Hand-over after the visit to the radio-control brand

They sell 1/8 and 1/10 cars and boats, and want a strong standard-size digital servo under their own name, made by us. They need it because their heavier cars overpower the servo they ship now. They plan on 60,000 a year.

Ratings for the label: 30 kg·cm (2.94 N·m) at stall and 60° in 0.18 s without load, both at 7.4 V, with 180° of travel. The receiver supplies 6.0 to 7.4 V and commands position by pulses of 500 to 2,500 µs. The lead needs at least 250 mm outside the case and a JR-pattern three-way plug, 2.54 mm pitch, plus in the middle.

It drops into the usual chassis cut-out of 41 × 21 mm and is held by four M3 screws at 49.5 × 10 mm. There is 30 mm of room below the mounting plate and 20 mm above it. Their horns have the 25-tooth, 5.9 mm spline and an M3 centre screw, and reach up to 25 mm. Weight: 75 g at most, lead included.

Duty is constant small corrections, with spells of steering at about 0.8 N·m. Wheels jam against kerbs, so it must survive a ten-second stall. Free play at the horn should stay under 1.5°. If the control ever loses its position, the horn must still be stopped within 105° of centre on either side.

It lives under a car body or in a boat's closed radio box: dust, knocks, 0 to 40 °C. They don't ask for waterproofing. Hobby shops must be able to reach and change the gears with a small screwdriver.

For whoever designs it: we are a contract maker of small drives. We and our regular suppliers do stamping, die casting, turning, milling, grinding, gear cutting, heat treatment, plating and anodising, extrusion, plastic, rubber and metal-powder moulding, and electronics assembly. Motors, bearings and fasteners come from catalogues.

**Design reasoning**

**How much gearing fits in 20 mm**

The two ratings fix the drive between them. 60° in 0.18 s is 55.6 rpm at the horn. The cut-out allows a body 40 × 20 mm, with 0.5 mm to spare on each side, and the largest round motor that leaves a sound wall is 17 mm across. A brushed one, 19 mm long, runs at 13,800 rpm on 7.4 V. Through 1.92 Ω of its own and 0.07 Ω of lead and bridge it could draw 3.7 A at stall and give 17.8 mN·m.

Speed allows a ratio of at most 13,800 / 55.6 = 248. I expect four meshes to pass 90% and three plain journals 85%, so torque needs at least 2.94 / (0.0178 × 0.90 × 0.85) = 216. But the plug carries only 3.5 A. The controller therefore holds the motor to 3.4 A and 16.4 mN·m, which raises the least ratio to 234. At 248:1 nothing would be left for the drag of gears and grease, so I take 237:1: 0.0164 × 237 × 0.765 = 2.97 N·m, and 60° in 0.172 s before drag.

Three meshes would save a gear. With 0.9 mm cover walls there is 18.2 mm for a wheel, so the last mesh at module 0.5 can be 11:34, or 3.1:1. The other two would then share 77:1, about 8.8:1 each. An 88-tooth wheel is 18 mm over its tips even at module 0.2, and 0.1 mm a side is too little for draft and running play. So it is four meshes: 10:47, 13:50 and 12:51 at module 0.3, then 11:34 at module 0.5.

In one row, their centre distances add up to 8.85 + 9.45 + 9.45 + 11.25 = 39 mm, and half the output gear comes on top. I fold the train instead. Gears 1 and 3 turn on one centre axle, and gear 2 stands over the motor. Its wheel is a bell over a plastic hood, and the motor pinion runs inside the hood.

The last distance can't shrink much. At 10 mm the third wheel, 7.8 mm in tip radius, would cut into the 6 mm output shaft. At 11.25 mm it clears the shaft's 6.5 mm shoulder by about 0.16 mm.

**Teeth and bearings at stall**

The output teeth carry 2.94 / 0.0085 = 346 N. Over a 4.3 mm face at module 0.5, with a form factor near 0.35, that is about 460 MPa at the root, more than brass stands. The gears are stainless 420. All but the first wheel are hardened to 50 HRC, and the motor pinion is brass, since it carries only 11 N. The pinions have positive shift, so 10 to 13 teeth aren't undercut; the wheels have as much negative shift, which keeps the centres. The first wheel alone is shifted outwards, by 0.55 module: that sets 10 and 47 teeth 8.85 mm apart, not 8.55, and keeps the motor pinion well inside the hood.

Each compound gear is a hobbed wheel on a hobbed pinion. The pinion's own teeth are turned down to a stub and key into a broached hole. The press only centres the wheel; the teeth take the torque.

A lower bearing beneath the output gear would make the stack 3 mm taller. I put a 6 × 13 × 3.5 bearing inside the gear, on a post that rises from below, so the tooth force acts 0.9 mm above its middle. A 6 × 10 × 3 sits in the top cover, 8.55 mm higher. With 118 N on a 25 mm horn, the upper takes 39 + 173 = 212 N against a static rating of 220 N, and the lower 329 + 56 = 385 N against 440 N. A link nearer the shaft pulls harder: below about 24 mm the upper is overloaded, below about 12.5 mm the lower.

The centre axle is a 2.5 mm hardened needle roller, which I estimate at 600 MPa in bending. Gear 2 turns on a 2 mm roller. Brass bushes spread the load into the plastic at three of the four ends; the lower end of gear 2's roller is pressed straight into it.

**Getting rid of the heat**

At the 1.2 A of sustained work the winding makes 1.2² × 1.92 = 2.8 W, and at stall 22 W. A plastic body would keep that in. The middle case is therefore 6063 aluminium, with the motor bedded in heat-conducting silicone in a 17.2 mm bore, a gap of 0.1 mm. Its section is the same all the way up, so it is extruded, sawn, recessed at both ends, bored and anodised. A die casting would need draft on these tall walls, and its usual alloys conduct heat less well.

**Holding the axes in place**

A gear deck of PA6-GF30 lies on a ledge in the aluminium and carries motor, post, pin and lower bush. The top cover has four legs pressed into seats of the deck, so both ends of each axis are located from each other and not through the case. The cover stands 0.1 mm clear of the aluminium. If it touched, the screws would clamp the case and leave the deck loose. Five buttresses brace the bearing post. At its shoulder 385 N × 1.75 mm gives about 36 MPa.

Deck and covers are injection moulded, which this volume justifies. They need draft, thin even walls and features that open along the pull, so the lead's notch is open at the top.

**Sensing and stopping**

A 5 kΩ potentiometer hangs under the deck. Its shaft rises through the post into a slot in the output gear. The flats are slit and 0.08 mm oversize, so they spring in without play. The controller keeps to ±90°. At ±95° a lug on the output gear meets a rib in the cover, before the potentiometer's 220° track runs out. The output gear is metal injection moulded, since that brings lug, slot and spline in one blank; teeth and bearing seats are then cut and ground.

**Electronics and lead**

The board lies under the motor, soldered to its two tabs, with its free end pressed onto ledges by the lead's rubber strain relief. Three thin wires, long enough to plug in beside the open case, join the potentiometer to the board. The flat lead is pinched and glued in the rubber, which is anchored behind the wall. Of the control board, only the bare plate and its sensor socket are modelled; the circuit has still to be laid out.

Motor, bearings, rollers, potentiometer, connectors and screws are bought.

**Assembly and service**

Pinion on motor, motor and potentiometer onto the deck, deck into the case. Then gear 1 and the centre axle, the output gear with the potentiometer at mid-track, gear 2, gear 3 and the cover. The board goes in from below and is soldered; the bottom cover and four 1.7 × 30 mm screws close everything. To change gears, take out those screws and prise up the top cover, whose legs are tight in the deck. The threads are formed in plastic, so they stand a limited number of openings.

**Check against the brief**

- Speed: to be tested. 13,800 / 237 is 58.2 rpm, or 0.172 s at 7.4 V. That leaves 4% of the speed for the drag of gears and grease, about 0.8 mN·m at the motor, and the drag has to be measured. At 6 V it is about 0.21 s.
- Torque: to be tested. I calculate 2.97 N·m at 7.4 V and the current limit of 3.4 A, which leaves no torque in reserve. At that torque the bearings hold with the link at 25 mm, the upper with only 3% in hand, but not on shorter horns; stronger ones must be found before release. The current limit is still to come with the controller's program, which is separate work. Without it the motor would draw 3.7 A, more than the plug's 3.5 A, and deliver 3.2 N·m; the upper bearing would then see about 233 N, over its rating of 220 N.
- Travel: met by the mechanism, 180° within stops 190° apart.
- Stop within 105°: not met as drawn. It stands at 95°, but is too weak for a runaway. I estimate 100 MPa at the rib's root at 2.94 N·m, against about 110 for conditioned nylon. It is for mishaps, not every stroke, and the 3.2 N·m of a motor without its current limit would use up all of those 110. The blow of a rotor arriving at full speed comes on top, so the ribs must be reinforced with steel; they, and the teeth, bearings and post that share that blow, have to be worked out for it and then tested, and the steel may cost room beside gear 3.
- 0.8 N·m in spells: rated at 0.92 N·m; heating to be tested, and so is the wear of brushes and potentiometer under constant small corrections.
- Ten-second stall: to be tested. The controller, whose program is separate work, must drop to 1.2 A after 3 s and switch off above 80 °C. There is no clutch, so repeated stalls will wear the tooth flanks; how fast must be measured too.
- Free play: to be tested. The teeth give 0.43°; with journals and seats I estimate 0.95°.
- Room: met without the horn, 26.8 mm below the plate and 18 mm above, to the top of the spline; what stands above that of horn and screw must fit in the last 2 mm. I have to ask the buyer for those heights, and lower the spline if they need more. The rubber boot stands out 5 mm, so the servo goes in tilted, lead first.
- Mounting: met at nominal sizes. The 4.5 mm holes sit at 50.6 × 10.5 mm and still take the M3 pattern, with only about 0.1 mm left. Tolerances can use that up, so the holes must move to 49.5 × 10 mm.
- Horn and plug pattern: met as designed; the lead is about 290 mm. Supply and pulses: to be tested, with the controller's circuit and program.
- Mass: to be weighed. Bought units 24 g, gears 15, plastic 11, aluminium 9 and the rest 11 make about 70 g, too near the 75 to call.
- Gear changes with a screwdriver: met for the steel gears, missed for the brass pinion, which is pressed on a motor that is glued and soldered in. That stays open: its fixing must change, or the buyer be asked.
- Dust, knocks and 0 to 40 °C: to be tested. The gap round the spline is open and the joints have no gaskets, so this servo must stay dry.
- 60,000 a year: not shown yet. The processes suit it, but cycle times and tooling have to be worked out.

I haven't yet put the reinforced stop, the stronger bearings or the moved holes into the model that follows. They hold up the release.

design.py (build123d, millimetres) builds the pieces and their assembly, and ends with product, the parts list, where each made piece names the folder of its shop programs. Its other words: bodies: what moves as one, the first standing still; joins: how the copies of a body hold; joints: a tree, each at 0 in the pose drawn; flexible: thin and springy; stops: copies that meet at the end of a range; couples: gears, screws, belts and cables; cables: drawn only; order: each copy with the way it comes from, and how far; show: about six seconds of the product at work; in_place: wound, tied or threaded where it sits; yearly: how many are made in a year; spec: the ratings, loads, sizes and flows of such a product; drives: what moves each axis; tolerances: datums, sizes and fits that matter, by piece. Part 1 of 2:

FILE: design.py
"""Standard-size digital servo: 30 kg cm at 7.4 V, 180 degrees, 0.18 s for 60 degrees."""
import math
from collections import namedtuple

from build123d import *


# Case
CASE_L, CASE_W, CASE_R = 40, 20, 1.2
BOTTOM_H, MIDDLE_H = 7, 19.7
SEAM = 0.1  # the top cover stands on the deck and clear of the middle case, so that the screws clamp the deck
COVER_Z = BOTTOM_H + MIDDLE_H + SEAM
DRAFT, WALL_DRAFT, SHUT_OFF = 1, 0.6, 5  # degrees: bosses, tall walls, steel that shuts on steel
SCREW_X, SCREW_Y, SCREW_HOLE, SCREW_PILOT = 17.6, 7.6, 2.1, 1.4  # four case screws
SCREW_D, SCREW_L, SCREW_PITCH, HEAD_D, HEAD_H = 1.7, 30, 0.6, 3.2, 1.3
SCREW_PLACES = [(i * SCREW_X, j * SCREW_Y) for i in (-1, 1) for j in (-1, 1)]

# Gear train, 237 to 1: each pinion drives the wheel that follows it
Gear = namedtuple("Gear", "module teeth shift backlash")  # the teeth are thinned by the backlash, which takes up the scatter of the moulded seats
MOTOR_PINION, WHEEL_1 = Gear(0.3, 10, 0.45, 0.015), Gear(0.3, 47, 0.55, 0.02)  # 47 teeth on the size of 49; the shifts leave the rest of the backlash
PINION_1, WHEEL_2 = Gear(0.3, 13, 0.5, 0.015), Gear(0.3, 50, -0.5, 0.035)
PINION_2, WHEEL_3 = Gear(0.3, 12, 0.5, 0.015), Gear(0.3, 51, -0.5, 0.035)
PINION_3, OUTPUT_GEAR = Gear(0.5, 11, 0.5, 0.015), Gear(0.5, 34, -0.5, 0.025)
PRESSURE_ANGLE = 20


def centres(pinion, wheel):
    return pinion.module * ((pinion.teeth + wheel.teeth) / 2 + pinion.shift + wheel.shift)


def tip_d(gear):
    return gear.module * (gear.teeth + 2 + 2 * gear.shift)


def root_d(gear):
    return gear.module * (gear.teeth - 2.5 + 2 * gear.shift)


# Axes, all upright on the centre line
OUTPUT_X = 10.2
AXLE_X = OUTPUT_X - centres(PINION_3, OUTPUT_GEAR)  # gears 1 and 3
PIN_X = AXLE_X - centres(PINION_2, WHEEL_3)  # gear 2
MOTOR_X = AXLE_X - centres(MOTOR_PINION, WHEEL_1)

# Bought units
MOTOR_D, MOTOR_L, MOTOR_SHAFT_D, MOTOR_SHAFT_L, MOTOR_KNURL_D, MOTOR_EDGE = 17, 19, 1.5, 4, 1.55, 0.6
MOTOR_BOSS_D, MOTOR_BOSS_H, MOTOR_SCREW_Y, MOTOR_THREAD_L = 5, 1.2, 5.5, 3
TAB_Y, TAB_W, TAB_T, TAB_L, TAB_FOOT, TAB_FOOT_H, END_CAP_H = 6, 1.2, 0.3, 2, 2.4, 0.7, 0.4
CAN_WALL, CAN_END, MAGNET_T, MAGNET_L, MAGNET_GAP, AIR_GAP = 0.7, 2, 1.9, 12, 3, 0.25
STACK_L, WINDING_D, WINDING_L, COMMUTATOR_D = 9.4, 9.5, 11.8, 4
SMALL_SCREW_D, MOTOR_SCREW_L, POT_SCREW_L = 1.6, 4, 6
Bearing = namedtuple("Bearing", "bore outside width inner_ring outer_ring")
UPPER = Bearing(6, 10, 3, 7.2, 8.8)  # MR106ZZ, static rating 220 N: at stall it takes 40 N from the teeth and 175 N from the horn
LOWER = Bearing(6, 13, 3.5, 8, 11)  # 686 open (618/6), static rating 440 N: at stall it takes 330 N from the teeth and 55 N from the horn
AXLE_D, AXLE_L, PIN_D, PIN_L = 2.5, 15.8, 2, 9.8  # needle rollers, ISO 3096; at stall the centre axle bends with 600 MPa
POT_L, POT_W, POT_H, POT_EAR_T, POT_SCREW_Y = 10, 8.8, 4.5, 0.8, 6.4
POT_PILOT_D, POT_PILOT_H, POT_SHAFT_D, POT_FLATS, POT_LUG_PITCH, POT_LUG_L = 4.4, 1.4, 3, 2, 2.5, 1.5
POT_LUG_Y, POT_LUG_W, POT_FLOOR, WIPER_D, WIPER_T, POT_PLAY = 3.4, 0.8, 1, 6.8, 1.5, 0.05
POT_GRIP, POT_SLIT, POT_SLIT_L = 0.08, 0.5, 5  # the shaft's end is slit, and stands this much wider than its socket
SH_L, SH_W, SH_H, SH_DEPTH, SH_WALL, SH_MATED_H, SH_PITCH = 5, 2.9, 4.25, 3, 0.45, 6.3, 1  # JST SH, three ways, top entry

# Middle case: an extruded section with a recess at each end
MIDDLE_WALL, RIM, RECESS_R, TOP_RECESS, BOTTOM_RECESS = 1.3, 0.7, 1.6, 4.1, 1.4
SEAT_D, CORED_SEAT_D, HORN_X, PORT_D, PORT_GAP = 17.2, 16.7, -16.3, 4.6, 1.5
SPIGOT_PLAY, LEAD_IN = 0.1, 0.3  # play a side and chamfer, for all that enters a recess
SPIGOT_L, SPIGOT_W = CASE_L - 2 * (RIM + SPIGOT_PLAY), CASE_W - 2 * (RIM + SPIGOT_PLAY)

# Gears: widths, hubs and fits
WHEEL_1_W, WHEEL_2_W, WHEEL_3_W, OUTPUT_W, MOTOR_PINION_W = 1.2, 1.4, 2.5, 4.3, 2.3
PINION_1_L, PINION_2_L, PINION_3_L = 3.6, 5.3, 7.3
MOTOR_PINION_BORE = 1.45  # drilled under the shaft's size, so that the knurl bites in the widest hole too
PINION_1_EDGE = 0.5  # the top of its teeth is chamfered, and passes the output gear when gear 1 lifts by its end play
STUB_1_D, STUB_2_D, STUB_3_D, STUB_PRESS = 4.1, 3.8, 5.8, 0.02  # the pinions' teeth are cut down to these, and key into the wheels
BELL_D, BELL_BORE, BELL_H, BELL_DEPTH = 10, 7.8, 6.2, 3.9
BORE_PLAY = 0.03  # of a pinion on its axle; the bore closes by part of this where the wheel is pressed on
BORE_EDGE, PRESS, SLIP, RING_FIT, PLASTIC_PRESS = 0.2, 0.02, 0.02, 0.01, 0.05
AXLE_BUSH_D, PIN_BUSH_D, BUSH_L, BUSH_PLAY, BUSH_PROUD, BUSH_EDGE, BUSH_WALL, KNURL_BITE = 5.5, 4, 2.4, 0.01, 0.2, 0.2, 1.2, 0.09

# Gear deck, from its underside
DECK_T, DECK_WALL, DECK_H, DECK_RIB, DECK_RIB_H, DECK_LIP, LEG_PRESS = 1.6, 1.3, 3.8, 1, 2.1, 0.9, 0.03
HOOD_D, HOOD_ROOM_H, HOOD_H, THRUST_D, THRUST_H, PIN_SEAT = 7.2, 4.5, 7.7, 3.3, 0.3, 5.5
SHOULDER_D, POT_BOSS_D, POT_SCREW_PILOT, MOTOR_SCREW_HOLE, GATE_ROOM = 6.8, 3.6, 1.3, 1.8, 0.3
BUTTRESS_W, BUTTRESS_H, BUTTRESS_FORE, BUTTRESS_AFT, POT_SCREW_DEPTH = 3, 5.1, 48, 110, 5.8

# Levels in the product
GAP, END_PLAY, GEAR_PLAY, WHEEL_GAP, POCKET_DEPTH = 0.3, 0.2, 0.3, 0.5, 3
DECK_Z = BOTTOM_H + MIDDLE_H - TOP_RECESS
LEG_L = COVER_Z - DECK_Z - DECK_T
GEAR_1_Z = DECK_Z + BUSH_L
GEAR_2_Z = DECK_Z + HOOD_H + THRUST_H - BELL_DEPTH
GEAR_3_Z = GEAR_1_Z + PINION_1_L
GEARS_TOP = GEAR_3_Z + PINION_3_L
OUTPUT_Z = GEARS_TOP - WHEEL_3_W - WHEEL_GAP - OUTPUT_W
LOWER_BEARING_Z, UPPER_BEARING_Z = OUTPUT_Z + POCKET_DEPTH - LOWER.width, GEARS_TOP + 1
MOTOR_PINION_Z = DECK_Z + MOTOR_SHAFT_L - MOTOR_PINION_W

# Top cover, from the seam
SHOULDER = [(-20, 9.4), (2.7, 12.5), (14, 12.5), (20, 9.3)]
CROWN_H, CROWN_W, CROWN_FOOT_W, CROWN_R, EDGE_R, SHOULDER_R = 13, 18.3, 19, 1, 0.3, 0.35
CROWN = [(-18.6, 9), (-16, CROWN_H), (15, CROWN_H), (19.4, 10.6), (19.5, 9)]
BOSS_H, BOSS_D, BOSS_FOOT_H, BOSS_FOOT_D, BOSS_LEAN, BOSS_BLEND, SHAFT_HOLE = 14.2, 12, 10.4, 16.2, 1, 0.5, 6.5
GROOVE_X, GROOVE_W, GROOVE_R, TONGUE_X, TONGUE_R, RELIEF = -3.5, 1.1, 3.6, -3.2, 2.6, 0.3
LABEL_X, LABEL_L, LABEL_W, LABEL_R, LABEL_T, LABEL_PLAY = -9.8, 10.4, 15.7, 0.8, 0.1, 0.15
EAR_L, EAR_W, EAR_T, EAR_R = 55.2, 18.8, 3.1, 2.7
EAR_HOLE_X, EAR_HOLE_Y, EAR_HOLE_D, EAR_SLOT = 25.3, 5.25, 4.5, 2  # they take M3 screws at 49.5 x 10, round the standard cut-out of 41 x 21
EAR_RIB_W, EAR_RIB = 1.5, [(22.5, 4.8), (26.3, 3.3)]
COVER_WALL, ROOM_H, LOFT_W, CEILING_H = 0.9, 7.9, 16.2, 11.8
LOFT = [(-17, ROOM_H), (-14.8, CEILING_H), (14.5, CEILING_H), (18, 9.8), (18.3, ROOM_H)]
LEG_R, PILOT_H, HOUSING_D, HOUSING_RELIEF_D, COVER_RIB_H = 1.85, 8.2, 12.4, 8.4, 1.2

# Output shaft: standard 25-tooth servo spline with an M3 thread for the horn
SPLINE_TEETH, SPLINE_D, SPLINE_ROOT_D, SPLINE_L, SPLINE_CHAMFER = 25, 5.9, 5.3, 4.7, 0.5
SHAFT_TOP, HORN_THREAD, HORN_THREAD_L, HORN_DRILL, HORN_DRILL_L, COUNTERSINK_D = 44.8, 3, 6.5, 2.5, 8, 3.9
SHAFT_D, POCKET_RELIEF_D, POCKET_RELIEF, SOCKET_L, SOCKET_R, SOCKET_DEPTH = 6.5, 11.2, 0.2, 3.4, 0.3, 3.6
OUTPUT_L, SHOULDER_H = SHAFT_TOP - OUTPUT_Z, UPPER_BEARING_Z - GEAR_PLAY - OUTPUT_Z

# End stop: a lug on the output gear meets a rib in the cover, past the travel and well inside the potentiometer's track
TRAVEL, STOP_ANGLE = 90, 95  # degrees each way
LUG_ANGLE, LUG_R, LUG_H, STOP_RIB_T = 30, 7.4, 3.1, 6.5
STOP_GUSSET_R, STOP_GUSSET_L, STOP_FILLET, STOP_WEB_L = 8.5, 4, 1, 3.5  # a gusset ties each rib's face to the side wall, and a web to the bearing's housing
STOP_CORE_X, STOP_CORE_Y, STOP_CORE_D = 4.6, 8, 1.7  # each rib is cored, so that the wall does not sink over it
OUTPUT_TURN = -90  # in mid travel the lug points to the lead, and a gap of the teeth to the third pinion

# Bottom cover and board
FLOOR, BOTTOM_WALL, LIP_H, HEAD_SEAT, HEAD_HOLE, PILLAR_R = 0.9, 1.7, 1.2, 1.6, 3.4, 2.1
FOOT_R, CORNER_RELIEF, CORNER_STEP, COLLAR_D, COLLAR_STEP = 0.3, 4.4, 0.7, 4.4, 0.1
CORNER_RELIEF_R = 2  # the step's inner corner is rounded about the screw, so that it stays under the pillar and out of the floor
BOARD_X0, BOARD_X1, BOARD_W, BOARD_T, BOARD_NOTCH = -17.9, 17.9, 15.8, 0.6, 2.5
BOARD_Z = DECK_Z - MOTOR_L - TAB_FOOT_H - BOARD_T  # it lies under the feet of the motor's tabs, clear of can and boss
LEDGES, LEDGE_W, MOTOR_ROOM, LIP_GAP = [(13, 7.8), (17.7, 3)], 1.2, 0.25, 7
LEAD_PAD_X, LEAD_PAD_PITCH, LEAD_PAD_HOLE, TAB_HOLE = 14.3, 2.2, 1, 1.5
SH_X, SH_Y = 10, 5.55  # the sensor's socket

# Strain relief, along the lead from the end face of the case
WIRE_D, LEAD_Z = 1.4, 5.2
NECK_W, NECK_H, FLANGE_W, FLANGE_H, FLANGE_T, FLANGE_X, RUBBER_R = 6, 3.6, 7.4, 4.2, 0.8, 0.4, 0.8
NECK_SQUEEZE, LEAD_SQUEEZE, LEAD_PINCH = 0.4, 0.2, 0.4  # the neck is moulded larger than its notch, and the slot smaller than the lead
ANCHOR_W, ANCHOR_T, BOARD_SQUEEZE = 9, 1.6, 0.3  # the block inside the case
NOSE_W, NOSE_H, TIP_W, TIP_H, TIP_R, TIP_X = 6.8, 3.5, 5.8, 3, 1.2, 5

# The sensor's wires, 40 long, lie in a loop under the potentiometer: x, y, z of the middle one, and its heading
SENSOR_WIRE_D, SENSOR_STACK = 0.7, 0.9
SENSOR_LOOP = [(12, -0.5, 13.3, -90), (7, -6.5, 13.3, 180), (1.6, 0, 13.3, 90), (5.8, SH_Y, 13, 0)]

# Plug: JR pattern, three sockets at 2.54 with plus in the middle
PLUG_L, PLUG_W, PLUG_T, PLUG_PITCH, PLUG_CAVITY, PLUG_NOSE = 14, 7.9, 2.6, 2.54, 1.8, 1
PLUG_X, PLUG_Y, PLUG_LEAN = 50, 18, 26
CONTACT_L, CRIMP_L, PIN_HOLE, PIN_SQUARE, LATCH_Z, LATCH_W, LATCH_L = 11, 3, 1, 0.7, 5, 1.4, 3

# The lead, folded into a hank of six runs: x, y, z of the red wire, and how far the ribbon is turned about z
HANK = [
    (30.6, 2.7, 5.8, 0), (37.1, 10.1, 4.7, 0), (43.8, 23, 0.9, 5), (49.6, 27.8, 2.7, 30), (54.9, 26.1, 11.9, 45),
    (57.7, 24, 19.4, 50), (59.7, 26, 26.9, 55), (60.9, 26.5, 34.3, 55), (61, 23.9, 40.5, 55), (59.5, 20, 43.7, 55),
    (57.5, 16.6, 43.3, 55), (55.8, 14.3, 39.1, 55), (55.1, 14.8, 30.9, 55), (53.7, 16.5, 21.4, 55), (50, 14.5, 15.3, 55),
    (46, 12.1, 10, 55), (44.6, 13.3, 5.2, 55), (45.9, 16.1, 4.3, 55), (48.7, 17.5, 8.5, 55), (52, 17.6, 14.3, 55),
    (55.1, 17.5, 20.8, 55), (56.7, 16, 28, 55), (58.9, 15.5, 35.4, 55), (61.7, 18.4, 38.4, 55), (63.2, 21.8, 36.5, 55),
    (62.3, 23.7, 32.1, 55), (59.7, 23.3, 25.3, 55), (57, 22.6, 19.9, 55), (52.9, 23.1, 13.6, 50), (49.3, 25.4, 4.2, 50),
    (47, 22.1, 2.2, 55), (47.9, 19.1, 4.5, 55), (51.6, 18.8, 10.9, 55), (55.7, 18.8, 20.4, 55), (58, 17, 27.7, 55),
    (60.5, 16.5, 34.2, 55), (62.7, 19.9, 35, 55), (61.7, 22.4, 30.7, 55), (59.4, 21.2, 25.4, 45), (57.9, 19.4, 20.1, 30),
]
TIE_AT, TIE_LEAN, TIE_W, TIE_T = (56.2, 19.8, 20.6), 17, 1.5, 0.5
TIE_WAY = [(-6, -2.4, -1.6), (-4, 0.6, 0), (-1.6, 4, 0.2), (1, 6.3, 0.2), (4, 3.8, 0.3), (4.1, -1, 0.1), (2.4, -4.1, -0.5), (-1.4, -5.3, -0.5),
           (-4.8, -3, 0.7), (-3.2, 0.8, 1.8), (-1.4, 4, 1.9), (1.2, 6.4, 1.9), (4.4, 3.8, 2), (4.6, -1, 1.9), (3.1, -4.2, 1.4), (0.8, -5.6, 1.2)]

UP = (Align.CENTER, Align.CENTER, Align.MIN)
DOWN = (Align.CENTER, Align.CENTER, Align.MAX)


def level(z):
    return Plane.XY.offset(z)


def polar(radius, angle):
    return radius * math.cos(angle), radius * math.sin(angle)


def half_tooth(gear, radius):
    """Half the angle that an involute tooth spans at this radius."""
    pressure = math.radians(PRESSURE_ANGLE)
    pitch_r = gear.module * gear.teeth / 2
    thickness = gear.module * (math.pi / 2 + 2 * gear.shift * math.tan(pressure)) - gear.backlash
    roll = math.acos(min(1, pitch_r * math.cos(pressure) / radius))
    return thickness / (2 * pitch_r) + math.tan(pressure) - pressure - math.tan(roll) + roll


def gear_outline(gear):
    """Involute teeth with rounded roots; one tooth points along +x."""
    tip, root, pitch = tip_d(gear) / 2, root_d(gear) / 2, 2 * math.pi / gear.teeth
    start = root + 0.25 * gear.module
    flank = [(r, half_tooth(gear, r)) for r in (start, (start + tip) / 2, tip)]
    with BuildSketch() as outline:
        with BuildLine():
            for k in range(gear.teeth):
                rising = [polar(r, k * pitch - half) for r, half in flank]
                falling = [polar(r, k * pitch + half) for r, half in flank]
                ThreePointArc(*rising)
                ThreePointArc(rising[-1], polar(tip, k * pitch), falling[-1])
                ThreePointArc(*falling[::-1])
                ThreePointArc(falling[0], polar(root, (k + 0.5) * pitch), polar(start, (k + 1) * pitch - flank[0][1]))
        make_face()
    return outline.sketch


def stub_hole(pinion, stub_d):
    """The broached hole that takes a pinion's stub teeth, tight on their tips."""
    pitch, root, tip = 2 * math.pi / pinion.teeth, root_d(pinion) / 2 + 0.25 * pinion.module, (stub_d - STUB_PRESS) / 2
    at_root, at_tip = (half_tooth(pinion, r) + SLIP / r for r in (root, tip))
    with BuildSketch() as hole:
        with BuildLine():
            for k in range(pinion.teeth):
                middle = k * pitch
                ThreePointArc(polar(tip, middle - at_tip), polar(tip, middle), polar(tip, middle + at_tip))
                Polyline(polar(tip, middle + at_tip), polar(root, middle + at_root), polar(root, middle + pitch - at_root), polar(tip, middle + pitch - at_tip))
        make_face()
    return hole.sketch


def drafted(sketch, z, height, angle):
    """The sketch, laid at z and drawn to this height; its sides lean in by the angle, or out if that is negative."""
    with BuildPart() as prism:
        extrude(level(z) * sketch, amount=height, dir=(0, 0, 1))
        sides = prism.faces().filter_by(Axis.Z, reverse=True)
        draft(sides, level(z), angle if height > 0 else -angle)
    return prism.part


def corner_blocks(radius):
    """A block round each case screw that runs out into the corner of the case."""
    with BuildSketch() as blocks:
        with Locations(*[(x + math.copysign(radius, x), y + math.copysign(radius, y)) for x, y in SCREW_PLACES]):
            RectangleRounded(4 * radius, 4 * radius, radius)
    return blocks.sketch


def room_plan(length, width, block_r):
    """The room inside a cover, between its walls and corner blocks."""
    with BuildSketch() as plan:
        Rectangle(length, width)
        add(corner_blocks(block_r), mode=Mode.SUBTRACT)
        fillet(plan.vertices().filter_by(lambda v: abs(v.X) > SCREW_X + 0.1 or abs(v.Y) > SCREW_Y + 0.1), 0.4)
    return plan.sketch


def make_top_cover():
    boss_foot = GEARS_TOP + GEAR_PLAY + BUSH_PROUD - COVER_Z
    housing_foot, stop_foot = UPPER_BEARING_Z - COVER_Z, GEARS_TOP - WHEEL_3_W - COVER_Z
    bushes = ((PIN_X, PIN_BUSH_D), (AXLE_X, AXLE_BUSH_D))
    with BuildPart() as crown:
        with BuildSketch(Plane.XZ):
            Polygon(*CROWN, align=None)
        extrude(amount=CASE_W / 2, both=True)
        with BuildSketch(Plane.YZ):
            foot = CROWN[0][1]
            Polygon((-CROWN_FOOT_W / 2, foot), (CROWN_FOOT_W / 2, foot), (CROWN_W / 2, CROWN_H), (-CROWN_W / 2, CROWN_H), align=None)
        extrude(amount=CASE_L / 2, both=True, mode=Mode.INTERSECT)
        fillet([e for e in crown.edges() if abs(e.tangent_at(0.5).Z) > 0.7], CROWN_R)
        fillet([e for e in crown.edges() if e.bounding_box().min.Z > foot + 1], EDGE_R)
    with BuildPart() as boss:
        with BuildSketch(level(BOSS_FOOT_H)), Locations((OUTPUT_X + BOSS_LEAN, 0)):
            Circle(BOSS_FOOT_D / 2)
        with BuildSketch(level(BOSS_H)), Locations((OUTPUT_X, 0)):
            Circle(BOSS_D / 2)
        loft(ruled=True)
        fillet(boss.edges().sort_by(Axis.Z)[-1], EDGE_R)
    with BuildPart() as ears:
        with BuildSketch():
            RectangleRounded(EAR_L, EAR_W, EAR_R)
        extrude(amount=EAR_T, taper=DRAFT)
        fillet(ears.edges().group_by(Axis.Z)[-1], EDGE_R)
        with BuildSketch(level(EAR_T)):
            with GridLocations(2 * EAR_HOLE_X, 2 * EAR_HOLE_Y, 2, 2):
                Circle(EAR_HOLE_D / 2)
        extrude(amount=-EAR_T, taper=WALL_DRAFT, mode=Mode.SUBTRACT)
        with BuildSketch(level(EAR_T)):
            with GridLocations(EAR_L, 2 * EAR_HOLE_Y, 2, 2):
                Rectangle(EAR_HOLE_D, EAR_SLOT)
        extrude(amount=-EAR_T, taper=WALL_DRAFT, mode=Mode.SUBTRACT)
    with BuildPart() as ribs:
        (knee_x, rib_h), (tip_x, tip_h) = EAR_RIB
        with BuildSketch(level(EAR_T)):
            Rectangle(2 * tip_x, EAR_RIB_W)
        extrude(amount=rib_h - EAR_T, taper=DRAFT)
        with BuildSketch(Plane.XZ):
            Polygon((-tip_x, 0), (tip_x, 0), (tip_x, tip_h), (knee_x, rib_h), (-knee_x, rib_h), (-tip_x, tip_h), align=None)
        extrude(amount=EAR_RIB_W, both=True, mode=Mode.INTERSECT)
    with BuildPart() as gable:  # room over the gears, less the bosses and ribs that hang in it
        add(drafted(room_plan(CASE_L - 2 * COVER_WALL, LOFT_W, LEG_R + GAP), ROOM_H, CEILING_H - ROOM_H, DRAFT))
        with BuildSketch(Plane.XZ):
            Polygon(*LOFT, align=None)
        extrude(amount=CASE_W / 2, both=True, mode=Mode.INTERSECT)
        with BuildSketch(level(boss_foot)):
            for x, d in bushes:
                with Locations((x, 0)):
                    Circle(d / 2 + BUSH_WALL)
        extrude(amount=CEILING_H - boss_foot, taper=-DRAFT, mode=Mode.SUBTRACT)
        with BuildSketch(level(housing_foot)), Locations((OUTPUT_X, 0)):
            Circle(HOUSING_D / 2)
            Rectangle(STOP_WEB_L, CASE_W, align=(Align.MAX, Align.CENTER))
        extrude(amount=CEILING_H - housing_foot, taper=-DRAFT, mode=Mode.SUBTRACT)
        with BuildSketch(level(CEILING_H)):
            with Locations((PIN_X, 0), (AXLE_X, 0), (OUTPUT_X, 0)):
                Rectangle(COVER_WALL, CASE_W)
            Rectangle(2 * OUTPUT_X, COVER_WALL)
        extrude(amount=-COVER_RIB_H, taper=DRAFT, mode=Mode.SUBTRACT)
    with BuildSketch() as stop_rib:  # between the side wall and the bearing's housing, clear of gear 3
        with Locations(Location((OUTPUT_X, 0), STOP_ANGLE + LUG_ANGLE / 2)):
            Rectangle(CASE_W, STOP_RIB_T, align=(Align.MIN, Align.MIN))
            with Locations((STOP_GUSSET_R, 0)):
                Rectangle(CASE_W, STOP_GUSSET_L, align=(Align.MIN, Align.MAX))
            Circle(UPPER.outside / 2 + LEAD_IN + END_PLAY, mode=Mode.SUBTRACT)
        root = Vector(OUTPUT_X, 0) + polar(STOP_GUSSET_R, math.radians(STOP_ANGLE + LUG_ANGLE / 2))
        fillet(stop_rib.vertices().sort_by_distance(root)[0], STOP_FILLET)
        with Locations((AXLE_X, 0)):
            Circle(tip_d(WHEEL_3) / 2 + GAP, mode=Mode.SUBTRACT)
        Rectangle(CASE_L, CASE_W - 1.5 * COVER_WALL, mode=Mode.INTERSECT)
    with BuildPart() as stops:
        add(drafted(stop_rib.sketch, stop_foot, CEILING_H + END_PLAY - stop_foot, -WALL_DRAFT))
        mirror(about=Plane.XZ)
    with BuildPart() as cover:
        with BuildSketch():
            RectangleRounded(CASE_L, CASE_W, CASE_R)
        extrude(amount=CROWN_H, taper=WALL_DRAFT)
        with BuildSketch(Plane.XZ):
            Polygon((-CASE_L / 2, 0), (CASE_L / 2, 0), *SHOULDER[::-1], align=None)
        extrude(amount=CASE_W, both=True, mode=Mode.INTERSECT)
        fillet([e for e in cover.edges() if e.bounding_box().min.Z > ROOM_H and e.bounding_box().size.Y < CASE_W - CASE_R], SHOULDER_R)
        add([crown.part, boss.part, ears.part, ribs.part])
        flank = cover.faces().filter_by(GeomType.BSPLINE).sort_by(SortBy.AREA)[-1]  # the boss blends into the crown
        fillet([e for e in flank.edges() if e.bounding_box().max.Z < CROWN_H + EDGE_R], BOSS_BLEND)
        # Label recess, and the groove that bows round the tongue
        with BuildSketch(level(CROWN_H)):
            with Locations((GROOVE_X, 0)):
                Rectangle(GROOVE_W, CASE_W, align=(Align.MIN, Align.CENTER))
            with Locations((TONGUE_X, 0)):
                Circle(GROOVE_R)
                Circle(TONGUE_R, mode=Mode.SUBTRACT)
            with Locations((GROOVE_X, 0)):
                Rectangle(GROOVE_R, CASE_W, align=(Align.MAX, Align.CENTER), mode=Mode.SUBTRACT)
            with Locations((LABEL_X, 0)):
                RectangleRounded(LABEL_L + 2 * LABEL_PLAY, LABEL_W + 2 * LABEL_PLAY, LABEL_R + LABEL_PLAY)
        extrude(amount=-RELIEF, mode=Mode.SUBTRACT)
        # Four legs are the dowels: they are pressed into seats of the deck, and clamp it on its ledge
        with BuildSketch():
            RectangleRounded(SPIGOT_L, SPIGOT_W, RECESS_R)
            add(corner_blocks(LEG_R), mode=Mode.INTERSECT)
        extrude(amount=-LEG_L, taper=WALL_DRAFT)
        add([drafted(room_plan(CASE_L - 2 * COVER_WALL, CASE_W - 2 * COVER_WALL, LEG_R), 0, ROOM_H, WALL_DRAFT), gable.part], mode=Mode.SUBTRACT)
        with BuildSketch(level(ROOM_H)), Locations((OUTPUT_X, 0)):  # the end wall is hollowed for the output gear
            Circle(tip_d(OUTPUT_GEAR) / 2 + END_PLAY)
        extrude(amount=-ROOM_H - LEG_L, taper=-WALL_DRAFT, mode=Mode.SUBTRACT)
        add(stops.part)
        with Locations(*[(STOP_CORE_X, side * STOP_CORE_Y, stop_foot) for side in (-1, 1)]):
            Cone(STOP_CORE_D / 2, STOP_CORE_D / 2 - 0.07, CEILING_H - GAP - stop_foot, align=UP, mode=Mode.SUBTRACT)
        with Locations(*[(x, y, -LEG_L) for x, y in SCREW_PLACES]):
            Cone(SCREW_PILOT / 2 + 0.05, SCREW_PILOT / 2 - 0.05, PILOT_H + LEG_L, align=UP, mode=Mode.SUBTRACT)
            Cone(SCREW_D / 2 + 0.05, SCREW_PILOT / 2, 0.4, align=UP, mode=Mode.SUBTRACT)
        for x, d in bushes:  # bush seats
            with Locations((x, 0, boss_foot)):
                Cylinder((d - KNURL_BITE) / 2, BUSH_L - BUSH_PROUD, align=UP, mode=Mode.SUBTRACT)
                Cone(d / 2 + 0.2, d / 2 - 0.1, LEAD_IN, align=UP, mode=Mode.SUBTRACT)
        with Locations((OUTPUT_X, 0, housing_foot)):  # MR106 seat, relieved over the inner ring
            Cylinder((UPPER.outside - PLASTIC_PRESS) / 2, UPPER.width, align=UP, mode=Mode.SUBTRACT)
            Cone(UPPER.outside / 2 + LEAD_IN, UPPER.outside / 2 - 0.1, 0.4, align=UP, mode=Mode.SUBTRACT)
            Cylinder(HOUSING_RELIEF_D / 2, UPPER.width + END_PLAY, align=UP, mode=Mode.SUBTRACT)
            Cylinder(SHAFT_HOLE / 2, BOSS_H, align=UP, mode=Mode.SUBTRACT)
    return cover.part


def middle_section():
    """The extruded section: a ring round the motor and a channel for each screw."""
    inner_l, inner_w = CASE_L - 2 * MIDDLE_WALL, CASE_W - 2 * MIDDLE_WALL
    channel_r = inner_w / 2 - SCREW_Y
    with BuildSketch() as motor_void:
        with Locations((-inner_l / 2, 0)):
            RectangleRounded(inner_l / 2 + HORN_X, inner_w, channel_r, align=(Align.MIN, Align.CENTER))
        with Locations((MOTOR_X, 0)):
            Circle(CORED_SEAT_D / 2)
        fillet(motor_void.vertices().filter_by(lambda v: abs(v.X - HORN_X) < 0.01 and abs(v.Y) < SCREW_Y - 1), 0.6)
    with BuildSketch() as board_void:
        with Locations((MOTOR_X, 0)):
            Rectangle(inner_l / 2 - MOTOR_X, inner_w, align=(Align.MIN, Align.CENTER))
            Circle(SEAT_D / 2 + MIDDLE_WALL, mode=Mode.SUBTRACT)
        with Locations((SCREW_X, SCREW_Y), (SCREW_X, -SCREW_Y)):
            Circle(PORT_D / 2, mode=Mode.SUBTRACT)
        fillet(board_void.vertices().filter_by(lambda v: abs(v.Y) > 1), 0.7)
        for side in (-1, 1):
            with Locations(Location((SCREW_X, side * SCREW_Y), side * 45)):
                Circle(channel_r)
                Rectangle(PORT_D, PORT_GAP, align=(Align.MAX, Align.CENTER))
    with BuildSketch() as section:
        RectangleRounded(CASE_L, CASE_W, CASE_R)
        add([motor_void.sketch, board_void.sketch], mode=Mode.SUBTRACT)
    return section.sketch


def make_middle_case():
    with BuildPart() as case:
        extrude(middle_section(), amount=MIDDLE_H, dir=(0, 0, 1))
        for z, depth in ((0, BOTTOM_RECESS), (MIDDLE_H, -TOP_RECESS)):
            with BuildSketch(level(z)):
                RectangleRounded(CASE_L - 2 * RIM, CASE_W - 2 * RIM, RECESS_R)
            extrude(amount=depth, mode=Mode.SUBTRACT)
        with Locations((MOTOR_X, 0, MIDDLE_H - TOP_RECESS)):
            Cylinder(SEAT_D / 2, MIDDLE_H, align=DOWN, mode=Mode.SUBTRACT)
            Cone(SEAT_D / 2, SEAT_D / 2 + LEAD_IN, LEAD_IN, align=DOWN, mode=Mode.SUBTRACT)
        for end in (case.faces().sort_by(Axis.Z)[0], case.faces().sort_by(Axis.Z)[-1]):
            chamfer(end.inner_wires()[0].edges(), LEAD_IN)
    return case.part


def relief_notch():
    """The notch for the strain relief's neck, as seen along the lead; open at the top."""
    foot, top = LEAD_Z - NECK_H / 2, BOTTOM_H + LIP_H
    lean = (top - foot) * math.tan(math.radians(DRAFT))
    with BuildSketch() as notch:
        Polygon((-NECK_W / 2, foot), (NECK_W / 2, foot), (NECK_W / 2 + lean, top), (-NECK_W / 2 - lean, top), align=None)
        fillet(notch.vertices().group_by(Axis.Y)[0], RUBBER_R)
    return notch.sketch


def make_bottom_cover():
    top = BOTTOM_H + LIP_H
    with BuildPart() as room:
        add(drafted(room_plan(CASE_L - 2 * BOTTOM_WALL, CASE_W - 2 * BOTTOM_WALL, PILLAR_R), top, FLOOR - top, WALL_DRAFT))
        fillet(room.edges().group_by(Axis.Z)[0], FOOT_R)
    with BuildPart() as cover:
        with BuildSketch(level(BOTTOM_H)):
            RectangleRounded(CASE_L, CASE_W, CASE_R)
        extrude(amount=-BOTTOM_H, taper=WALL_DRAFT)
        fillet(cover.edges().group_by(Axis.Z)[0], FOOT_R)
        # Each corner is stepped back, with a collar round the screw's head
        with BuildSketch(), GridLocations(CASE_L, CASE_W, 2, 2):
            RectangleRounded(2 * CORNER_RELIEF, 2 * CORNER_RELIEF, CORNER_RELIEF_R)
        extrude(amount=CORNER_STEP, mode=Mode.SUBTRACT)
        with BuildSketch(level(CORNER_STEP)), Locations(*SCREW_PLACES):
            Circle(COLLAR_D / 2)
        extrude(amount=COLLAR_STEP - CORNER_STEP, taper=SHUT_OFF)
        with BuildSketch(level(BOTTOM_H)):  # lip into the middle case
            RectangleRounded(SPIGOT_L, SPIGOT_W, RECESS_R)
        extrude(amount=LIP_H, taper=DRAFT)
        with BuildSketch(level(BOTTOM_H)):  # the lip stops short of the screws and the motor
            add(corner_blocks(PILLAR_R + GAP))
            with Locations((MOTOR_X, 0)):
                Rectangle(LIP_GAP, CASE_W)
                Rectangle(CASE_W, LIP_GAP)
        extrude(amount=LIP_H, mode=Mode.SUBTRACT)
        add(room.part, mode=Mode.SUBTRACT)
        with BuildSketch(level(BOARD_Z + BOARD_T)), Locations((MOTOR_X, 0)):  # the walls are hollowed for the motor
            Circle(MOTOR_D / 2 + MOTOR_ROOM)
        extrude(amount=top, taper=-WALL_DRAFT, mode=Mode.SUBTRACT)
        with BuildSketch(level(FLOOR)):  # ledges that carry the board's free end
            with Locations(*[(x, side * y) for x, y in LEDGES for side in (-1, 1)]):
                Rectangle(LEDGE_W, LEDGE_W)
        extrude(amount=BOARD_Z - FLOOR, taper=DRAFT)
        with BuildSketch(Plane.YZ.offset(CASE_L / 2)):
            add(relief_notch())
        extrude(amount=-2 * BOTTOM_WALL, mode=Mode.SUBTRACT)
        with Locations(*SCREW_PLACES):
            Cylinder(HEAD_HOLE / 2, HEAD_SEAT, align=UP, mode=Mode.SUBTRACT)
            Cone(SCREW_HOLE / 2 - 0.08, SCREW_HOLE / 2 + 0.08, top, align=UP, mode=Mode.SUBTRACT)
    return cover.part


def hood_room():
    """The room for the motor's boss and pinion; it opens toward gear 1."""
    with BuildPart() as room, Locations((MOTOR_X, 0)):
        pilot_r = MOTOR_BOSS_D / 2 + SLIP
        Cylinder(pilot_r, DECK_T, align=UP)
        Cone(pilot_r + LEAD_IN, pilot_r, LEAD_IN, align=UP)
        with Locations((0, 0, DECK_T)):
            Cone(pilot_r, pilot_r - 0.2, HOOD_ROOM_H - DECK_T, align=UP)
    return room.part


def make_gear_deck():
    seat_h, boss_h = LOWER_BEARING_Z - DECK_Z, BUSH_L - BUSH_PROUD
    room_l, room_w = CASE_L - 2 * (COVER_WALL + SPIGOT_PLAY), CASE_W - 2 * (COVER_WALL + SPIGOT_PLAY)
    with BuildPart() as hood:
        with BuildSketch(level(DECK_T)):
            with Locations((PIN_X, 0)):
                Circle(HOOD_D / 2)
            with Locations((AXLE_X, 0)):
                Circle(tip_d(WHEEL_1) / 2 + END_PLAY, mode=Mode.SUBTRACT)
        extrude(amount=HOOD_H - DECK_T, taper=WALL_DRAFT)
        with Locations((PIN_X, 0, HOOD_H)):
            Cylinder(THRUST_D / 2, THRUST_H, align=UP)
    with BuildPart() as buttresses:  # they lead the tooth force from the post to the ledge and the cover's legs
        with BuildSketch(level(DECK_T)):
            for angle in (0, BUTTRESS_FORE, -BUTTRESS_FORE, BUTTRESS_AFT, -BUTTRESS_AFT):
                with Locations(Location((OUTPUT_X, 0), angle)):
                    Rectangle(CASE_W, BUTTRESS_W, align=(Align.MIN, Align.CENTER))
            Rectangle(CASE_L - 2 * (COVER_WALL + GAP), CASE_W - 2 * (COVER_WALL + GAP), mode=Mode.INTERSECT)
            add(corner_blocks(LEG_R + GAP), mode=Mode.SUBTRACT)
        extrude(amount=BUTTRESS_H - DECK_T, taper=WALL_DRAFT)
    with BuildPart() as deck:
        with BuildSketch(), Locations((-GATE_ROOM / 2, 0)):  # the output end stands back, for the gate's scar
            RectangleRounded(SPIGOT_L - GATE_ROOM, SPIGOT_W, RECESS_R)
        extrude(amount=DECK_H, taper=WALL_DRAFT)
        with BuildSketch(level(DECK_T)):  # the tray
            with Locations((-GATE_ROOM / 2, 0)):
                Rectangle(SPIGOT_L - GATE_ROOM - 2 * DECK_WALL, SPIGOT_W - 2 * DECK_WALL)
            add(corner_blocks(LEG_R + DECK_WALL), mode=Mode.SUBTRACT)
        extrude(amount=DECK_H - DECK_T, taper=-WALL_DRAFT, mode=Mode.SUBTRACT)
        seats = corner_blocks(LEG_R - LEG_PRESS)  # a tight seat with a lead-in for each leg of the cover
        extrude(level(DECK_T + LEG_L) * seats, amount=-LEG_L, taper=WALL_DRAFT, mode=Mode.SUBTRACT)
        extrude(level(DECK_H) * corner_blocks(LEG_R + LEAD_IN - LEG_PRESS), amount=-2 * LEAD_IN, taper=35, mode=Mode.SUBTRACT)
        with BuildSketch(level(DECK_H)):  # a lip enters the cover and shuts the seam from within
            with Locations((-GATE_ROOM / 2, 0)):
                Rectangle(room_l - GATE_ROOM, room_w)
                Rectangle(room_l - GATE_ROOM - 2 * DECK_LIP, room_w - 2 * DECK_LIP, mode=Mode.SUBTRACT)
            add(corner_blocks(LEG_R + GAP), mode=Mode.SUBTRACT)
            with Locations((PIN_X, 0)):
                Circle(tip_d(WHEEL_2) / 2 + END_PLAY, mode=Mode.SUBTRACT)
        extrude(amount=BUTTRESS_H - DECK_H, taper=DRAFT)
        with BuildSketch(level(DECK_T)):
            with Locations((AXLE_X, 0)):
                Rectangle(DECK_RIB, SPIGOT_W - DECK_WALL)
                Rectangle(OUTPUT_X - AXLE_X, DECK_RIB, align=(Align.MIN, Align.CENTER))
        extrude(amount=DECK_RIB_H - DECK_T, taper=DRAFT)
        add([hood.part, buttresses.part])
        with BuildSketch(level(DECK_T)):  # the floor is raised between the buttresses, over the potentiometer's screws
            rim_y = (SPIGOT_W - DECK_WALL) / 2
            Polygon((OUTPUT_X, 0), *[(OUTPUT_X + rim_y / math.tan(math.radians(angle)), rim_y) for angle in (BUTTRESS_FORE, BUTTRESS_AFT)], align=None)
            mirror(about=Plane.XZ)
            add(corner_blocks(LEG_R + GAP), mode=Mode.SUBTRACT)
        extrude(amount=POT_SCREW_DEPTH + POT_EAR_T - POT_H + DECK_RIB - DECK_T, dir=(0, 0, 1))
        with Locations((AXLE_X, 0, DECK_T)):
            Cylinder(AXLE_BUSH_D / 2 + BUSH_WALL, boss_h - DECK_T, align=UP)
        with Locations((OUTPUT_X, 0, DECK_T)):  # post for the 686
            Cone(SHOULDER_D / 2 + 0.08, SHOULDER_D / 2, seat_h - DECK_T, align=UP)
            Cylinder((LOWER.bore - SLIP) / 2, seat_h + LOWER.width - END_PLAY - DECK_T, align=UP)
        chamfer(deck.edges().sort_by(Axis.Z)[-1], LEAD_IN)
        with BuildSketch(), Locations((OUTPUT_X, POT_SCREW_Y), (OUTPUT_X, -POT_SCREW_Y)):
            Circle(POT_BOSS_D / 2)
        extrude(amount=POT_EAR_T - POT_H, taper=DRAFT)
        add(hood_room(), mode=Mode.SUBTRACT)
        with Locations((PIN_X, 0, HOOD_H + THRUST_H)):
            Cylinder((PIN_D - PRESS) / 2, HOOD_H + THRUST_H - PIN_SEAT, align=DOWN, mode=Mode.SUBTRACT)
        with Locations((AXLE_X, 0, boss_h)):  # the bush is pressed in flush with the underside; it and the axle stand on the ring round the motor
            Cylinder((AXLE_BUSH_D - KNURL_BITE) / 2, boss_h, align=DOWN, mode=Mode.SUBTRACT)
            Cone((AXLE_BUSH_D - LEAD_IN) / 2, (AXLE_BUSH_D + LEAD_IN) / 2, LEAD_IN, align=DOWN, mode=Mode.SUBTRACT)
        with Locations((OUTPUT_X, 0)):
            Cone(POT_PILOT_D / 2 + LEAD_IN, POT_PILOT_D / 2, LEAD_IN, align=UP, mode=Mode.SUBTRACT)
            Cylinder(POT_PILOT_D / 2 + POT_PLAY, POT_PILOT_H + END_PLAY, align=UP, mode=Mode.SUBTRACT)
            Cone(POT_SHAFT_D / 2 + 0.3, POT_SHAFT_D / 2 + 0.15, seat_h + LOWER.width, align=UP, mode=Mode.SUBTRACT)
            with Locations((0, POT_SCREW_Y, POT_EAR_T - POT_H), (0, -POT_SCREW_Y, POT_EAR_T - POT_H)):
                Cone(POT_SCREW_PILOT / 2 + 0.02, POT_SCREW_PILOT / 2 - 0.03, POT_SCREW_DEPTH, align=UP, mode=Mode.SUBTRACT)
        with Locations((MOTOR_X, MOTOR_SCREW_Y), (MOTOR_X, -MOTOR_SCREW_Y)):
            Cylinder(MOTOR_SCREW_HOLE / 2, DECK_T, align=UP, mode=Mode.SUBTRACT)
        with BuildSketch():  # the case screws pass in slots that open to the corners
            for x, y in SCREW_PLACES:
                SlotCenterPoint((x + math.copysign(1, x), y + math.copysign(1, y)), (x, y), SCREW_HOLE)
        extrude(amount=DECK_T, mode=Mode.SUBTRACT)
    return deck.part


def spline_outline():
    pitch = 2 * math.pi / SPLINE_TEETH
    tooth = [(SPLINE_ROOT_D / 2, -0.38), (SPLINE_D / 2, -0.12), (SPLINE_D / 2, 0.12), (SPLINE_ROOT_D / 2, 0.38)]
    with BuildSketch() as outline:
        Polygon(*[polar(r, (k + share) * pitch) for k in range(SPLINE_TEETH) for r, share in tooth], align=None)
    return outline.sketch


def stop_hub():
    """The hub over the output gear's teeth, with the lug that meets the cover's stops; both stay as moulded."""
    with BuildSketch() as lug:
        Polygon((0, 0), *[polar(2 * LUG_R, math.radians(side * LUG_ANGLE / 2 - OUTPUT_TURN)) for side in (-1, 1)], align=None)
        Circle(LUG_R, mode=Mode.INTERSECT)
        Circle(SHAFT_D / 4, mode=Mode.SUBTRACT)
    with BuildPart() as hub:
        with BuildSketch(level(SHOULDER_H)):
            Circle(SHAFT_D / 2)
        extrude(amount=OUTPUT_W - SHOULDER_H, taper=-WALL_DRAFT)
        add(drafted(lug.sketch, OUTPUT_W, LUG_H, WALL_DRAFT))
    return hub.part


def sensor_socket():
    """The room for the potentiometer's flats, with a lead-in; they float along it and spring across it."""
    with BuildPart() as socket:
        with BuildSketch(level(POCKET_DEPTH + POCKET_RELIEF)):
            RectangleRounded(SOCKET_L, POT_FLATS, SOCKET_R)
        extrude(amount=SOCKET_DEPTH)
        with BuildSketch(level(POCKET_DEPTH + POCKET_RELIEF + LEAD_IN)):
            RectangleRounded(SOCKET_L, POT_FLATS, SOCKET_R)
        extrude(amount=-LEAD_IN, taper=-45)
    return socket.part


def make_output_gear():
    with BuildPart() as gear:
        extrude(gear_outline(OUTPUT_GEAR), amount=OUTPUT_W)
        add(stop_hub())
        Cylinder((UPPER.bore - RING_FIT) / 2, OUTPUT_L - SPLINE_L, align=UP)  # MR106 seat
        extrude(level(OUTPUT_L - SPLINE_L) * spline_outline(), amount=SPLINE_L)
        with BuildSketch(Plane.XZ), Locations((SPLINE_D / 2, OUTPUT_L)):
            RegularPolygon(SPLINE_CHAMFER, 4)
        revolve(axis=Axis.Z, mode=Mode.SUBTRACT)
        with Locations((0, 0, OUTPUT_L)):
            CounterSinkHole(HORN_THREAD / 2, COUNTERSINK_D / 2, HORN_THREAD_L, 90)
            Hole(HORN_DRILL / 2, HORN_DRILL_L)
        Cylinder((LOWER.outside - RING_FIT) / 2, POCKET_DEPTH, align=UP, mode=Mode.SUBTRACT)  # 686 seat
        Cone(LOWER.outside / 2 + LEAD_IN, LOWER.outside / 2 - LEAD_IN, 2 * LEAD_IN, align=UP, mode=Mode.SUBTRACT)
        Cylinder(POCKET_RELIEF_D / 2, POCKET_DEPTH + POCKET_RELIEF, align=UP, mode=Mode.SUBTRACT)
        add(sensor_socket(), mode=Mode.SUBTRACT)
    return gear.part


def mouths(d, bottom, top):
    """A countersink of this diameter in each face of a gear or bush."""
    with BuildPart() as cones:
        with Locations((0, 0, bottom)):
            Cone(d / 2, d / 2 - 0.5, 0.5, align=UP)
        with Locations((0, 0, top)):
            Cone(d / 2 - 0.5, d / 2, 0.5, align=DOWN)
    return cones.part


def stub_mouth(gear):
    """The countersink that leads this pinion's stub teeth into their wheel."""
    return root_d(gear) + gear.module / 2 + 2 * LEAD_IN


def pinion(gear, length, axle_d, stub_d, stub_l, stub_up=False):
    """A pinion whose teeth are turned down to stubs where its wheel sits."""
    end, way = (length, -1) if stub_up else (0, 1)
    stub_r, shoulder = stub_d / 2, end + way * stub_l
    with BuildPart() as part:
        extrude(gear_outline(gear), amount=length)
        with BuildSketch(Plane.XZ):
            Polygon((stub_r - LEAD_IN, end), (stub_r, end + way * LEAD_IN), (stub_r, shoulder), (stub_d, shoulder), (stub_d, end), align=None)
        revolve(axis=Axis.Z, mode=Mode.SUBTRACT)
        Hole((axle_d + BORE_PLAY) / 2)
        add(mouths(axle_d + 2 * BORE_EDGE, 0, length), mode=Mode.SUBTRACT)
    return part.part


def wheel(gear, width, on_pinion, stub_d):
    """A flat wheel, broached to the stub teeth of its pinion."""
    with BuildPart() as part:
        with BuildSketch():
            add(gear_outline(gear))
            add(stub_hole(on_pinion, stub_d), mode=Mode.SUBTRACT)
        extrude(amount=width)
        add(mouths(stub_mouth(on_pinion), 0, width), mode=Mode.SUBTRACT)
    return part.part


def make_pinion_1():
    with BuildPart() as part:
        add(pinion(PINION_1, PINION_1_L, AXLE_D, STUB_1_D, WHEEL_1_W))
        with BuildSketch(Plane.XZ), Locations((tip_d(PINION_1) / 2 + GAP, PINION_1_L)):
            RegularPolygon(PINION_1_EDGE + GAP, 4)
        revolve(axis=Axis.Z, mode=Mode.SUBTRACT)
    return part.part


def make_pinion_2():
    return pinion(PINION_2, PINION_2_L, PIN_D, STUB_2_D, BELL_H - BELL_DEPTH)


def make_pinion_3():
    return pinion(PINION_3, PINION_3_L, AXLE_D, STUB_3_D, WHEEL_3_W, stub_up=True)


def make_wheel_1():
    return wheel(WHEEL_1, WHEEL_1_W, PINION_1, STUB_1_D)


def make_wheel_2():  # a bell that covers the deck's hood
    with BuildPart() as part:
        extrude(gear_outline(WHEEL_2), amount=WHEEL_2_W)
        Cylinder(BELL_D / 2, BELL_H, align=UP)
        chamfer(part.edges().sort_by(Axis.Z)[-1], LEAD_IN)
        Cylinder(BELL_BORE / 2, BELL_DEPTH, align=UP, mode=Mode.SUBTRACT)
        with BuildSketch():
            add(stub_hole(PINION_2, STUB_2_D))
        extrude(amount=BELL_H, mode=Mode.SUBTRACT)
        add(mouths(stub_mouth(PINION_2), 0, BELL_H), mode=Mode.SUBTRACT)
    return part.part


def make_wheel_3():
    return wheel(WHEEL_3, WHEEL_3_W, PINION_3, STUB_3_D)


def make_motor_pinion():  # it is pressed on until the ram meets the end of the shaft
    with BuildPart() as part:
        extrude(gear_outline(MOTOR_PINION), amount=MOTOR_PINION_W)
        Hole(MOTOR_PINION_BORE / 2)
        add(mouths(MOTOR_SHAFT_D + 2 * BORE_EDGE, 0, MOTOR_PINION_W), mode=Mode.SUBTRACT)
    return part.part


def bush(d, axle_d):
    with BuildPart() as part:
        Cylinder(d / 2, BUSH_L, align=UP)  # the knurl that bites into the plastic is drawn plain
        chamfer(part.edges().filter_by(GeomType.CIRCLE), BUSH_EDGE)
        Hole((axle_d + BUSH_PLAY) / 2)
        add(mouths(axle_d + 2 * BORE_EDGE, 0, BUSH_L), mode=Mode.SUBTRACT)
    return part.part


def make_axle_bush():
    return bush(AXLE_BUSH_D, AXLE_D)


def make_pin_bush():
    return bush(PIN_BUSH_D, PIN_D)


def lead_way(start, end):
    """The slot for the flat lead; it is narrower within the case, where it pinches the lead."""
    with BuildPart() as way:
        for x, squeeze in ((start, LEAD_PINCH), (FLANGE_X, LEAD_SQUEEZE)):
            with BuildSketch(Plane.YZ.offset(x)):
                SlotOverall(3 * WIRE_D - squeeze, WIRE_D - squeeze)
            extrude(amount=end - x)
    return way.part

def make_strain_relief():
    foot, top = BOARD_Z + BOARD_T - BOARD_SQUEEZE - LEAD_Z, BOTTOM_H + BOTTOM_RECESS - LEAD_Z
    with BuildPart() as relief:
        for x, length, width, height in ((-BOTTOM_WALL, BOTTOM_WALL + FLANGE_X, NECK_W + NECK_SQUEEZE, NECK_H + NECK_SQUEEZE),
                                         (FLANGE_X, FLANGE_T, FLANGE_W, FLANGE_H)):
            with BuildSketch(Plane.YZ.offset(x)):
                RectangleRounded(width, height, RUBBER_R)
            extrude(amount=length)
        # The anchor lies behind the bottom cover's wall and presses the board on its ledges; its hook lies behind the middle case's rim
        for length, width, bottom in ((-ANCHOR_T, ANCHOR_W, foot), (BOTTOM_WALL - RIM, NECK_W, 0)):
            with BuildSketch(Plane.YZ.offset(-BOTTOM_WALL)), Locations((0, (bottom + top) / 2)):
                RectangleRounded(width, top - bottom, RUBBER_R)
            extrude(amount=length)
        with BuildSketch(Plane.YZ.offset(FLANGE_X + FLANGE_T)):
            RectangleRounded(NOSE_W, NOSE_H, RUBBER_R)
        with BuildSketch(Plane.YZ.offset(TIP_X)):
            RectangleRounded(TIP_W, TIP_H, TIP_R)
        loft(ruled=True)
        add(lead_way(-BOTTOM_WALL - ANCHOR_T, TIP_X), mode=Mode.SUBTRACT)
    return relief.part


def make_label():
    with BuildPart() as label:
        with BuildSketch():
            RectangleRounded(LABEL_L, LABEL_W, LABEL_R)
        extrude(amount=LABEL_T)
    return label.part


def board_outline():
    with BuildSketch() as outline:
        with Locations((BOARD_X0, 0)):
            Rectangle(BOARD_X1 - BOARD_X0, BOARD_W, align=(Align.MIN, Align.CENTER))
        add(corner_blocks(BOARD_NOTCH), mode=Mode.SUBTRACT)
    return outline.sketch


TAB_PADS = [(MOTOR_X, side * TAB_Y) for side in (1, -1)]
LEAD_PADS = [(LEAD_PAD_X, k * LEAD_PAD_PITCH) for k in (-1, 0, 1)]


def make_control_board():
    with BuildPart() as board:
        extrude(board_outline(), amount=BOARD_T)
        for pads, hole in ((TAB_PADS, TAB_HOLE), (LEAD_PADS, LEAD_PAD_HOLE)):
            with Locations(*pads):
                Hole(hole / 2)
    return board.part


# Bought parts


def make_motor():  # can, magnets and end cap; the origin is the mounting face
    with BuildPart() as motor:
        Cylinder(MOTOR_D / 2, MOTOR_L, align=DOWN)
        fillet(motor.edges().filter_by(GeomType.CIRCLE), MOTOR_EDGE)
        Cylinder(MOTOR_BOSS_D / 2, MOTOR_BOSS_H, align=UP)
        with Locations((0, 0, -MOTOR_L)):
            Cylinder(MOTOR_BOSS_D / 2, END_CAP_H, align=DOWN)
            with Locations((0, TAB_Y), (0, -TAB_Y)):  # each tab stands on a foot of the plastic end cap
                Box(TAB_FOOT, TAB_FOOT, TAB_FOOT_H, align=DOWN)
                Box(TAB_W, TAB_T, TAB_L, align=DOWN)
        with Locations((0, 0, -CAN_END)):
            Cylinder(MOTOR_D / 2 - CAN_WALL, MOTOR_L - 2 * CAN_END, align=DOWN, mode=Mode.SUBTRACT)
        with BuildSketch(level(-CAN_END)):
            Circle(MOTOR_D / 2 - CAN_WALL)
            Circle(MOTOR_D / 2 - CAN_WALL - MAGNET_T, mode=Mode.SUBTRACT)
            Rectangle(MOTOR_D, MAGNET_GAP, mode=Mode.SUBTRACT)
        extrude(amount=-MAGNET_L)
        with Locations((0, 0, MOTOR_BOSS_H)):
            Cylinder(MOTOR_SHAFT_D / 2 + SLIP, MOTOR_BOSS_H + MOTOR_L - END_PLAY, align=DOWN, mode=Mode.SUBTRACT)
        with Locations((0, MOTOR_SCREW_Y), (0, -MOTOR_SCREW_Y)):
            Cylinder(SMALL_SCREW_D / 2, MOTOR_THREAD_L, align=DOWN, mode=Mode.SUBTRACT)
    return motor.part


def make_motor_rotor():  # winding, stack and commutator are plain cylinders
    with BuildPart() as rotor:
        with Locations((0, 0, MOTOR_SHAFT_L)):
            Cylinder(MOTOR_SHAFT_D / 2, MOTOR_SHAFT_L + MOTOR_L - 2 * END_PLAY, align=DOWN)
            Cylinder(MOTOR_KNURL_D / 2, MOTOR_PINION_W, align=DOWN)  # the knurl is drawn plain
        chamfer(rotor.edges().sort_by(Axis.Z)[-1], LEAD_IN)
        with Locations((0, 0, -MOTOR_L / 2)):
            Cylinder(COMMUTATOR_D / 2, MOTOR_L - 2 * CAN_END - END_PLAY)
        with Locations((0, 0, -CAN_END - 2 * GAP - WINDING_L / 2)):
            Cylinder(WINDING_D / 2, WINDING_L)
            Cylinder(MOTOR_D / 2 - CAN_WALL - MAGNET_T - AIR_GAP, STACK_L)
    return rotor.part


def make_potentiometer():  # the origin is the face that lies on the deck
    with BuildPart() as pot:
        with BuildSketch():
            RectangleRounded(POT_L, POT_W, 1)
        extrude(amount=-POT_H)
        Cylinder(POT_PILOT_D / 2, POT_PILOT_H, align=UP)
        with BuildSketch(level(-POT_H)):
            SlotCenterToCenter(2 * POT_SCREW_Y, POT_BOSS_D, rotation=90)
            with Locations((0, POT_SCREW_Y), (0, -POT_SCREW_Y)):
                Circle(MOTOR_SCREW_HOLE / 2, mode=Mode.SUBTRACT)
        extrude(amount=POT_EAR_T)
        with Locations((0, POT_LUG_Y, -POT_H)), GridLocations(POT_LUG_PITCH, 0, 3, 1):
            Box(POT_LUG_W, TAB_T, POT_LUG_L, align=DOWN)
        with Locations((0, 0, POT_FLOOR - POT_H)):
            Cylinder(POT_SHAFT_D / 2 + SLIP, POT_H + POT_PILOT_H, align=UP, mode=Mode.SUBTRACT)
            Cylinder(WIPER_D / 2 + END_PLAY, WIPER_T + 2 * POT_PLAY, align=UP, mode=Mode.SUBTRACT)
    return pot.part


def make_potentiometer_shaft():  # with its wiper disc and two flats, which spring in the output gear without play
    foot, flats = POT_FLOOR + POT_PLAY - POT_H, OUTPUT_Z + POCKET_DEPTH - END_PLAY - DECK_Z
    with BuildPart() as shaft:
        with Locations((0, 0, foot)):
            Cylinder(WIPER_D / 2, WIPER_T, align=UP)
            Cylinder(POT_SHAFT_D / 2, flats - foot, align=UP)
        with BuildSketch(level(flats)):
            Circle(POT_SHAFT_D / 2)
            Rectangle(POT_SHAFT_D, POT_FLATS + POT_GRIP, mode=Mode.INTERSECT)
        extrude(amount=SOCKET_DEPTH)
        chamfer(shaft.edges().group_by(Axis.Z)[-1], LEAD_IN)
        with Locations((0, 0, flats + SOCKET_DEPTH)):
            Box(POT_SHAFT_D, POT_SLIT, POT_SLIT_L, align=DOWN, mode=Mode.SUBTRACT)
    return shaft.part


def sensor_plug_nose(grip=0):
    """The part of the plug that enters the socket; two cut corners let it in one way only."""
    with BuildSketch() as nose:
        Rectangle(SH_L - 2 * SH_WALL + grip, SH_W - 2 * SH_WALL)
        chamfer(nose.vertices().group_by(Axis.Y)[0], SH_WALL)
    return nose.sketch


def make_sensor_socket():  # its pins and solder tabs are left off
    with BuildPart() as socket:
        Box(SH_L, SH_W, SH_H, align=UP)
        extrude(level(SH_H) * sensor_plug_nose(), amount=-SH_DEPTH, mode=Mode.SUBTRACT)
    return socket.part


def make_sensor_plug():  # the origin is that of its socket; its crimped contacts are left off
    with BuildPart() as plug:
        with Locations((0, 0, SH_H)):
            Box(SH_L, SH_W, SH_MATED_H - SH_H, align=UP)
        extrude(level(SH_H) * sensor_plug_nose(PLASTIC_PRESS), amount=-SH_DEPTH)
        chamfer(plug.edges().group_by(Axis.Z)[0], LEAD_IN)
        with Locations((0, 0, SH_MATED_H)), GridLocations(SH_PITCH, 0, 3, 1):
            Hole(SENSOR_WIRE_D / 2, SH_MATED_H - SH_H)
    return plug.part


def inner_ring(bearing):  # balls, cage and shields are one collar on this ring
    with BuildPart() as ring:
        Cylinder(bearing.inner_ring / 2, bearing.width, align=UP)
        with Locations((0, 0, bearing.width / 2)):
            Cylinder(bearing.outer_ring / 2 - SLIP, bearing.width - 2 * GAP)
        Hole(bearing.bore / 2)
    return ring.part


def outer_ring(bearing):
    with BuildPart() as ring:
        Cylinder(bearing.outside / 2, bearing.width, align=UP)
        chamfer(ring.edges().filter_by(GeomType.CIRCLE), 0.15)
        Hole(bearing.outer_ring / 2)
    return ring.part


def needle(d, length):
    with BuildPart() as pin:
        Cylinder(d / 2, length, align=UP)
        chamfer(pin.edges().filter_by(GeomType.CIRCLE), LEAD_IN)
    return pin.part


def pan_screw(d, length, head_d, head_h, point):  # the cross recess has straight walls
    with BuildPart() as screw:
        Cylinder(d / 2, length, align=DOWN)
        chamfer(screw.edges().sort_by(Axis.Z)[0], point)
        Cylinder(head_d / 2, head_h, align=UP)
        fillet(screw.edges().sort_by(Axis.Z)[-1], head_h / 2)
        with BuildSketch(level(head_h)):
            Rectangle(head_d / 2, d / 4)
            Rectangle(d / 4, head_d / 2)
        extrude(amount=-0.6 * head_h, mode=Mode.SUBTRACT)
    return screw.part
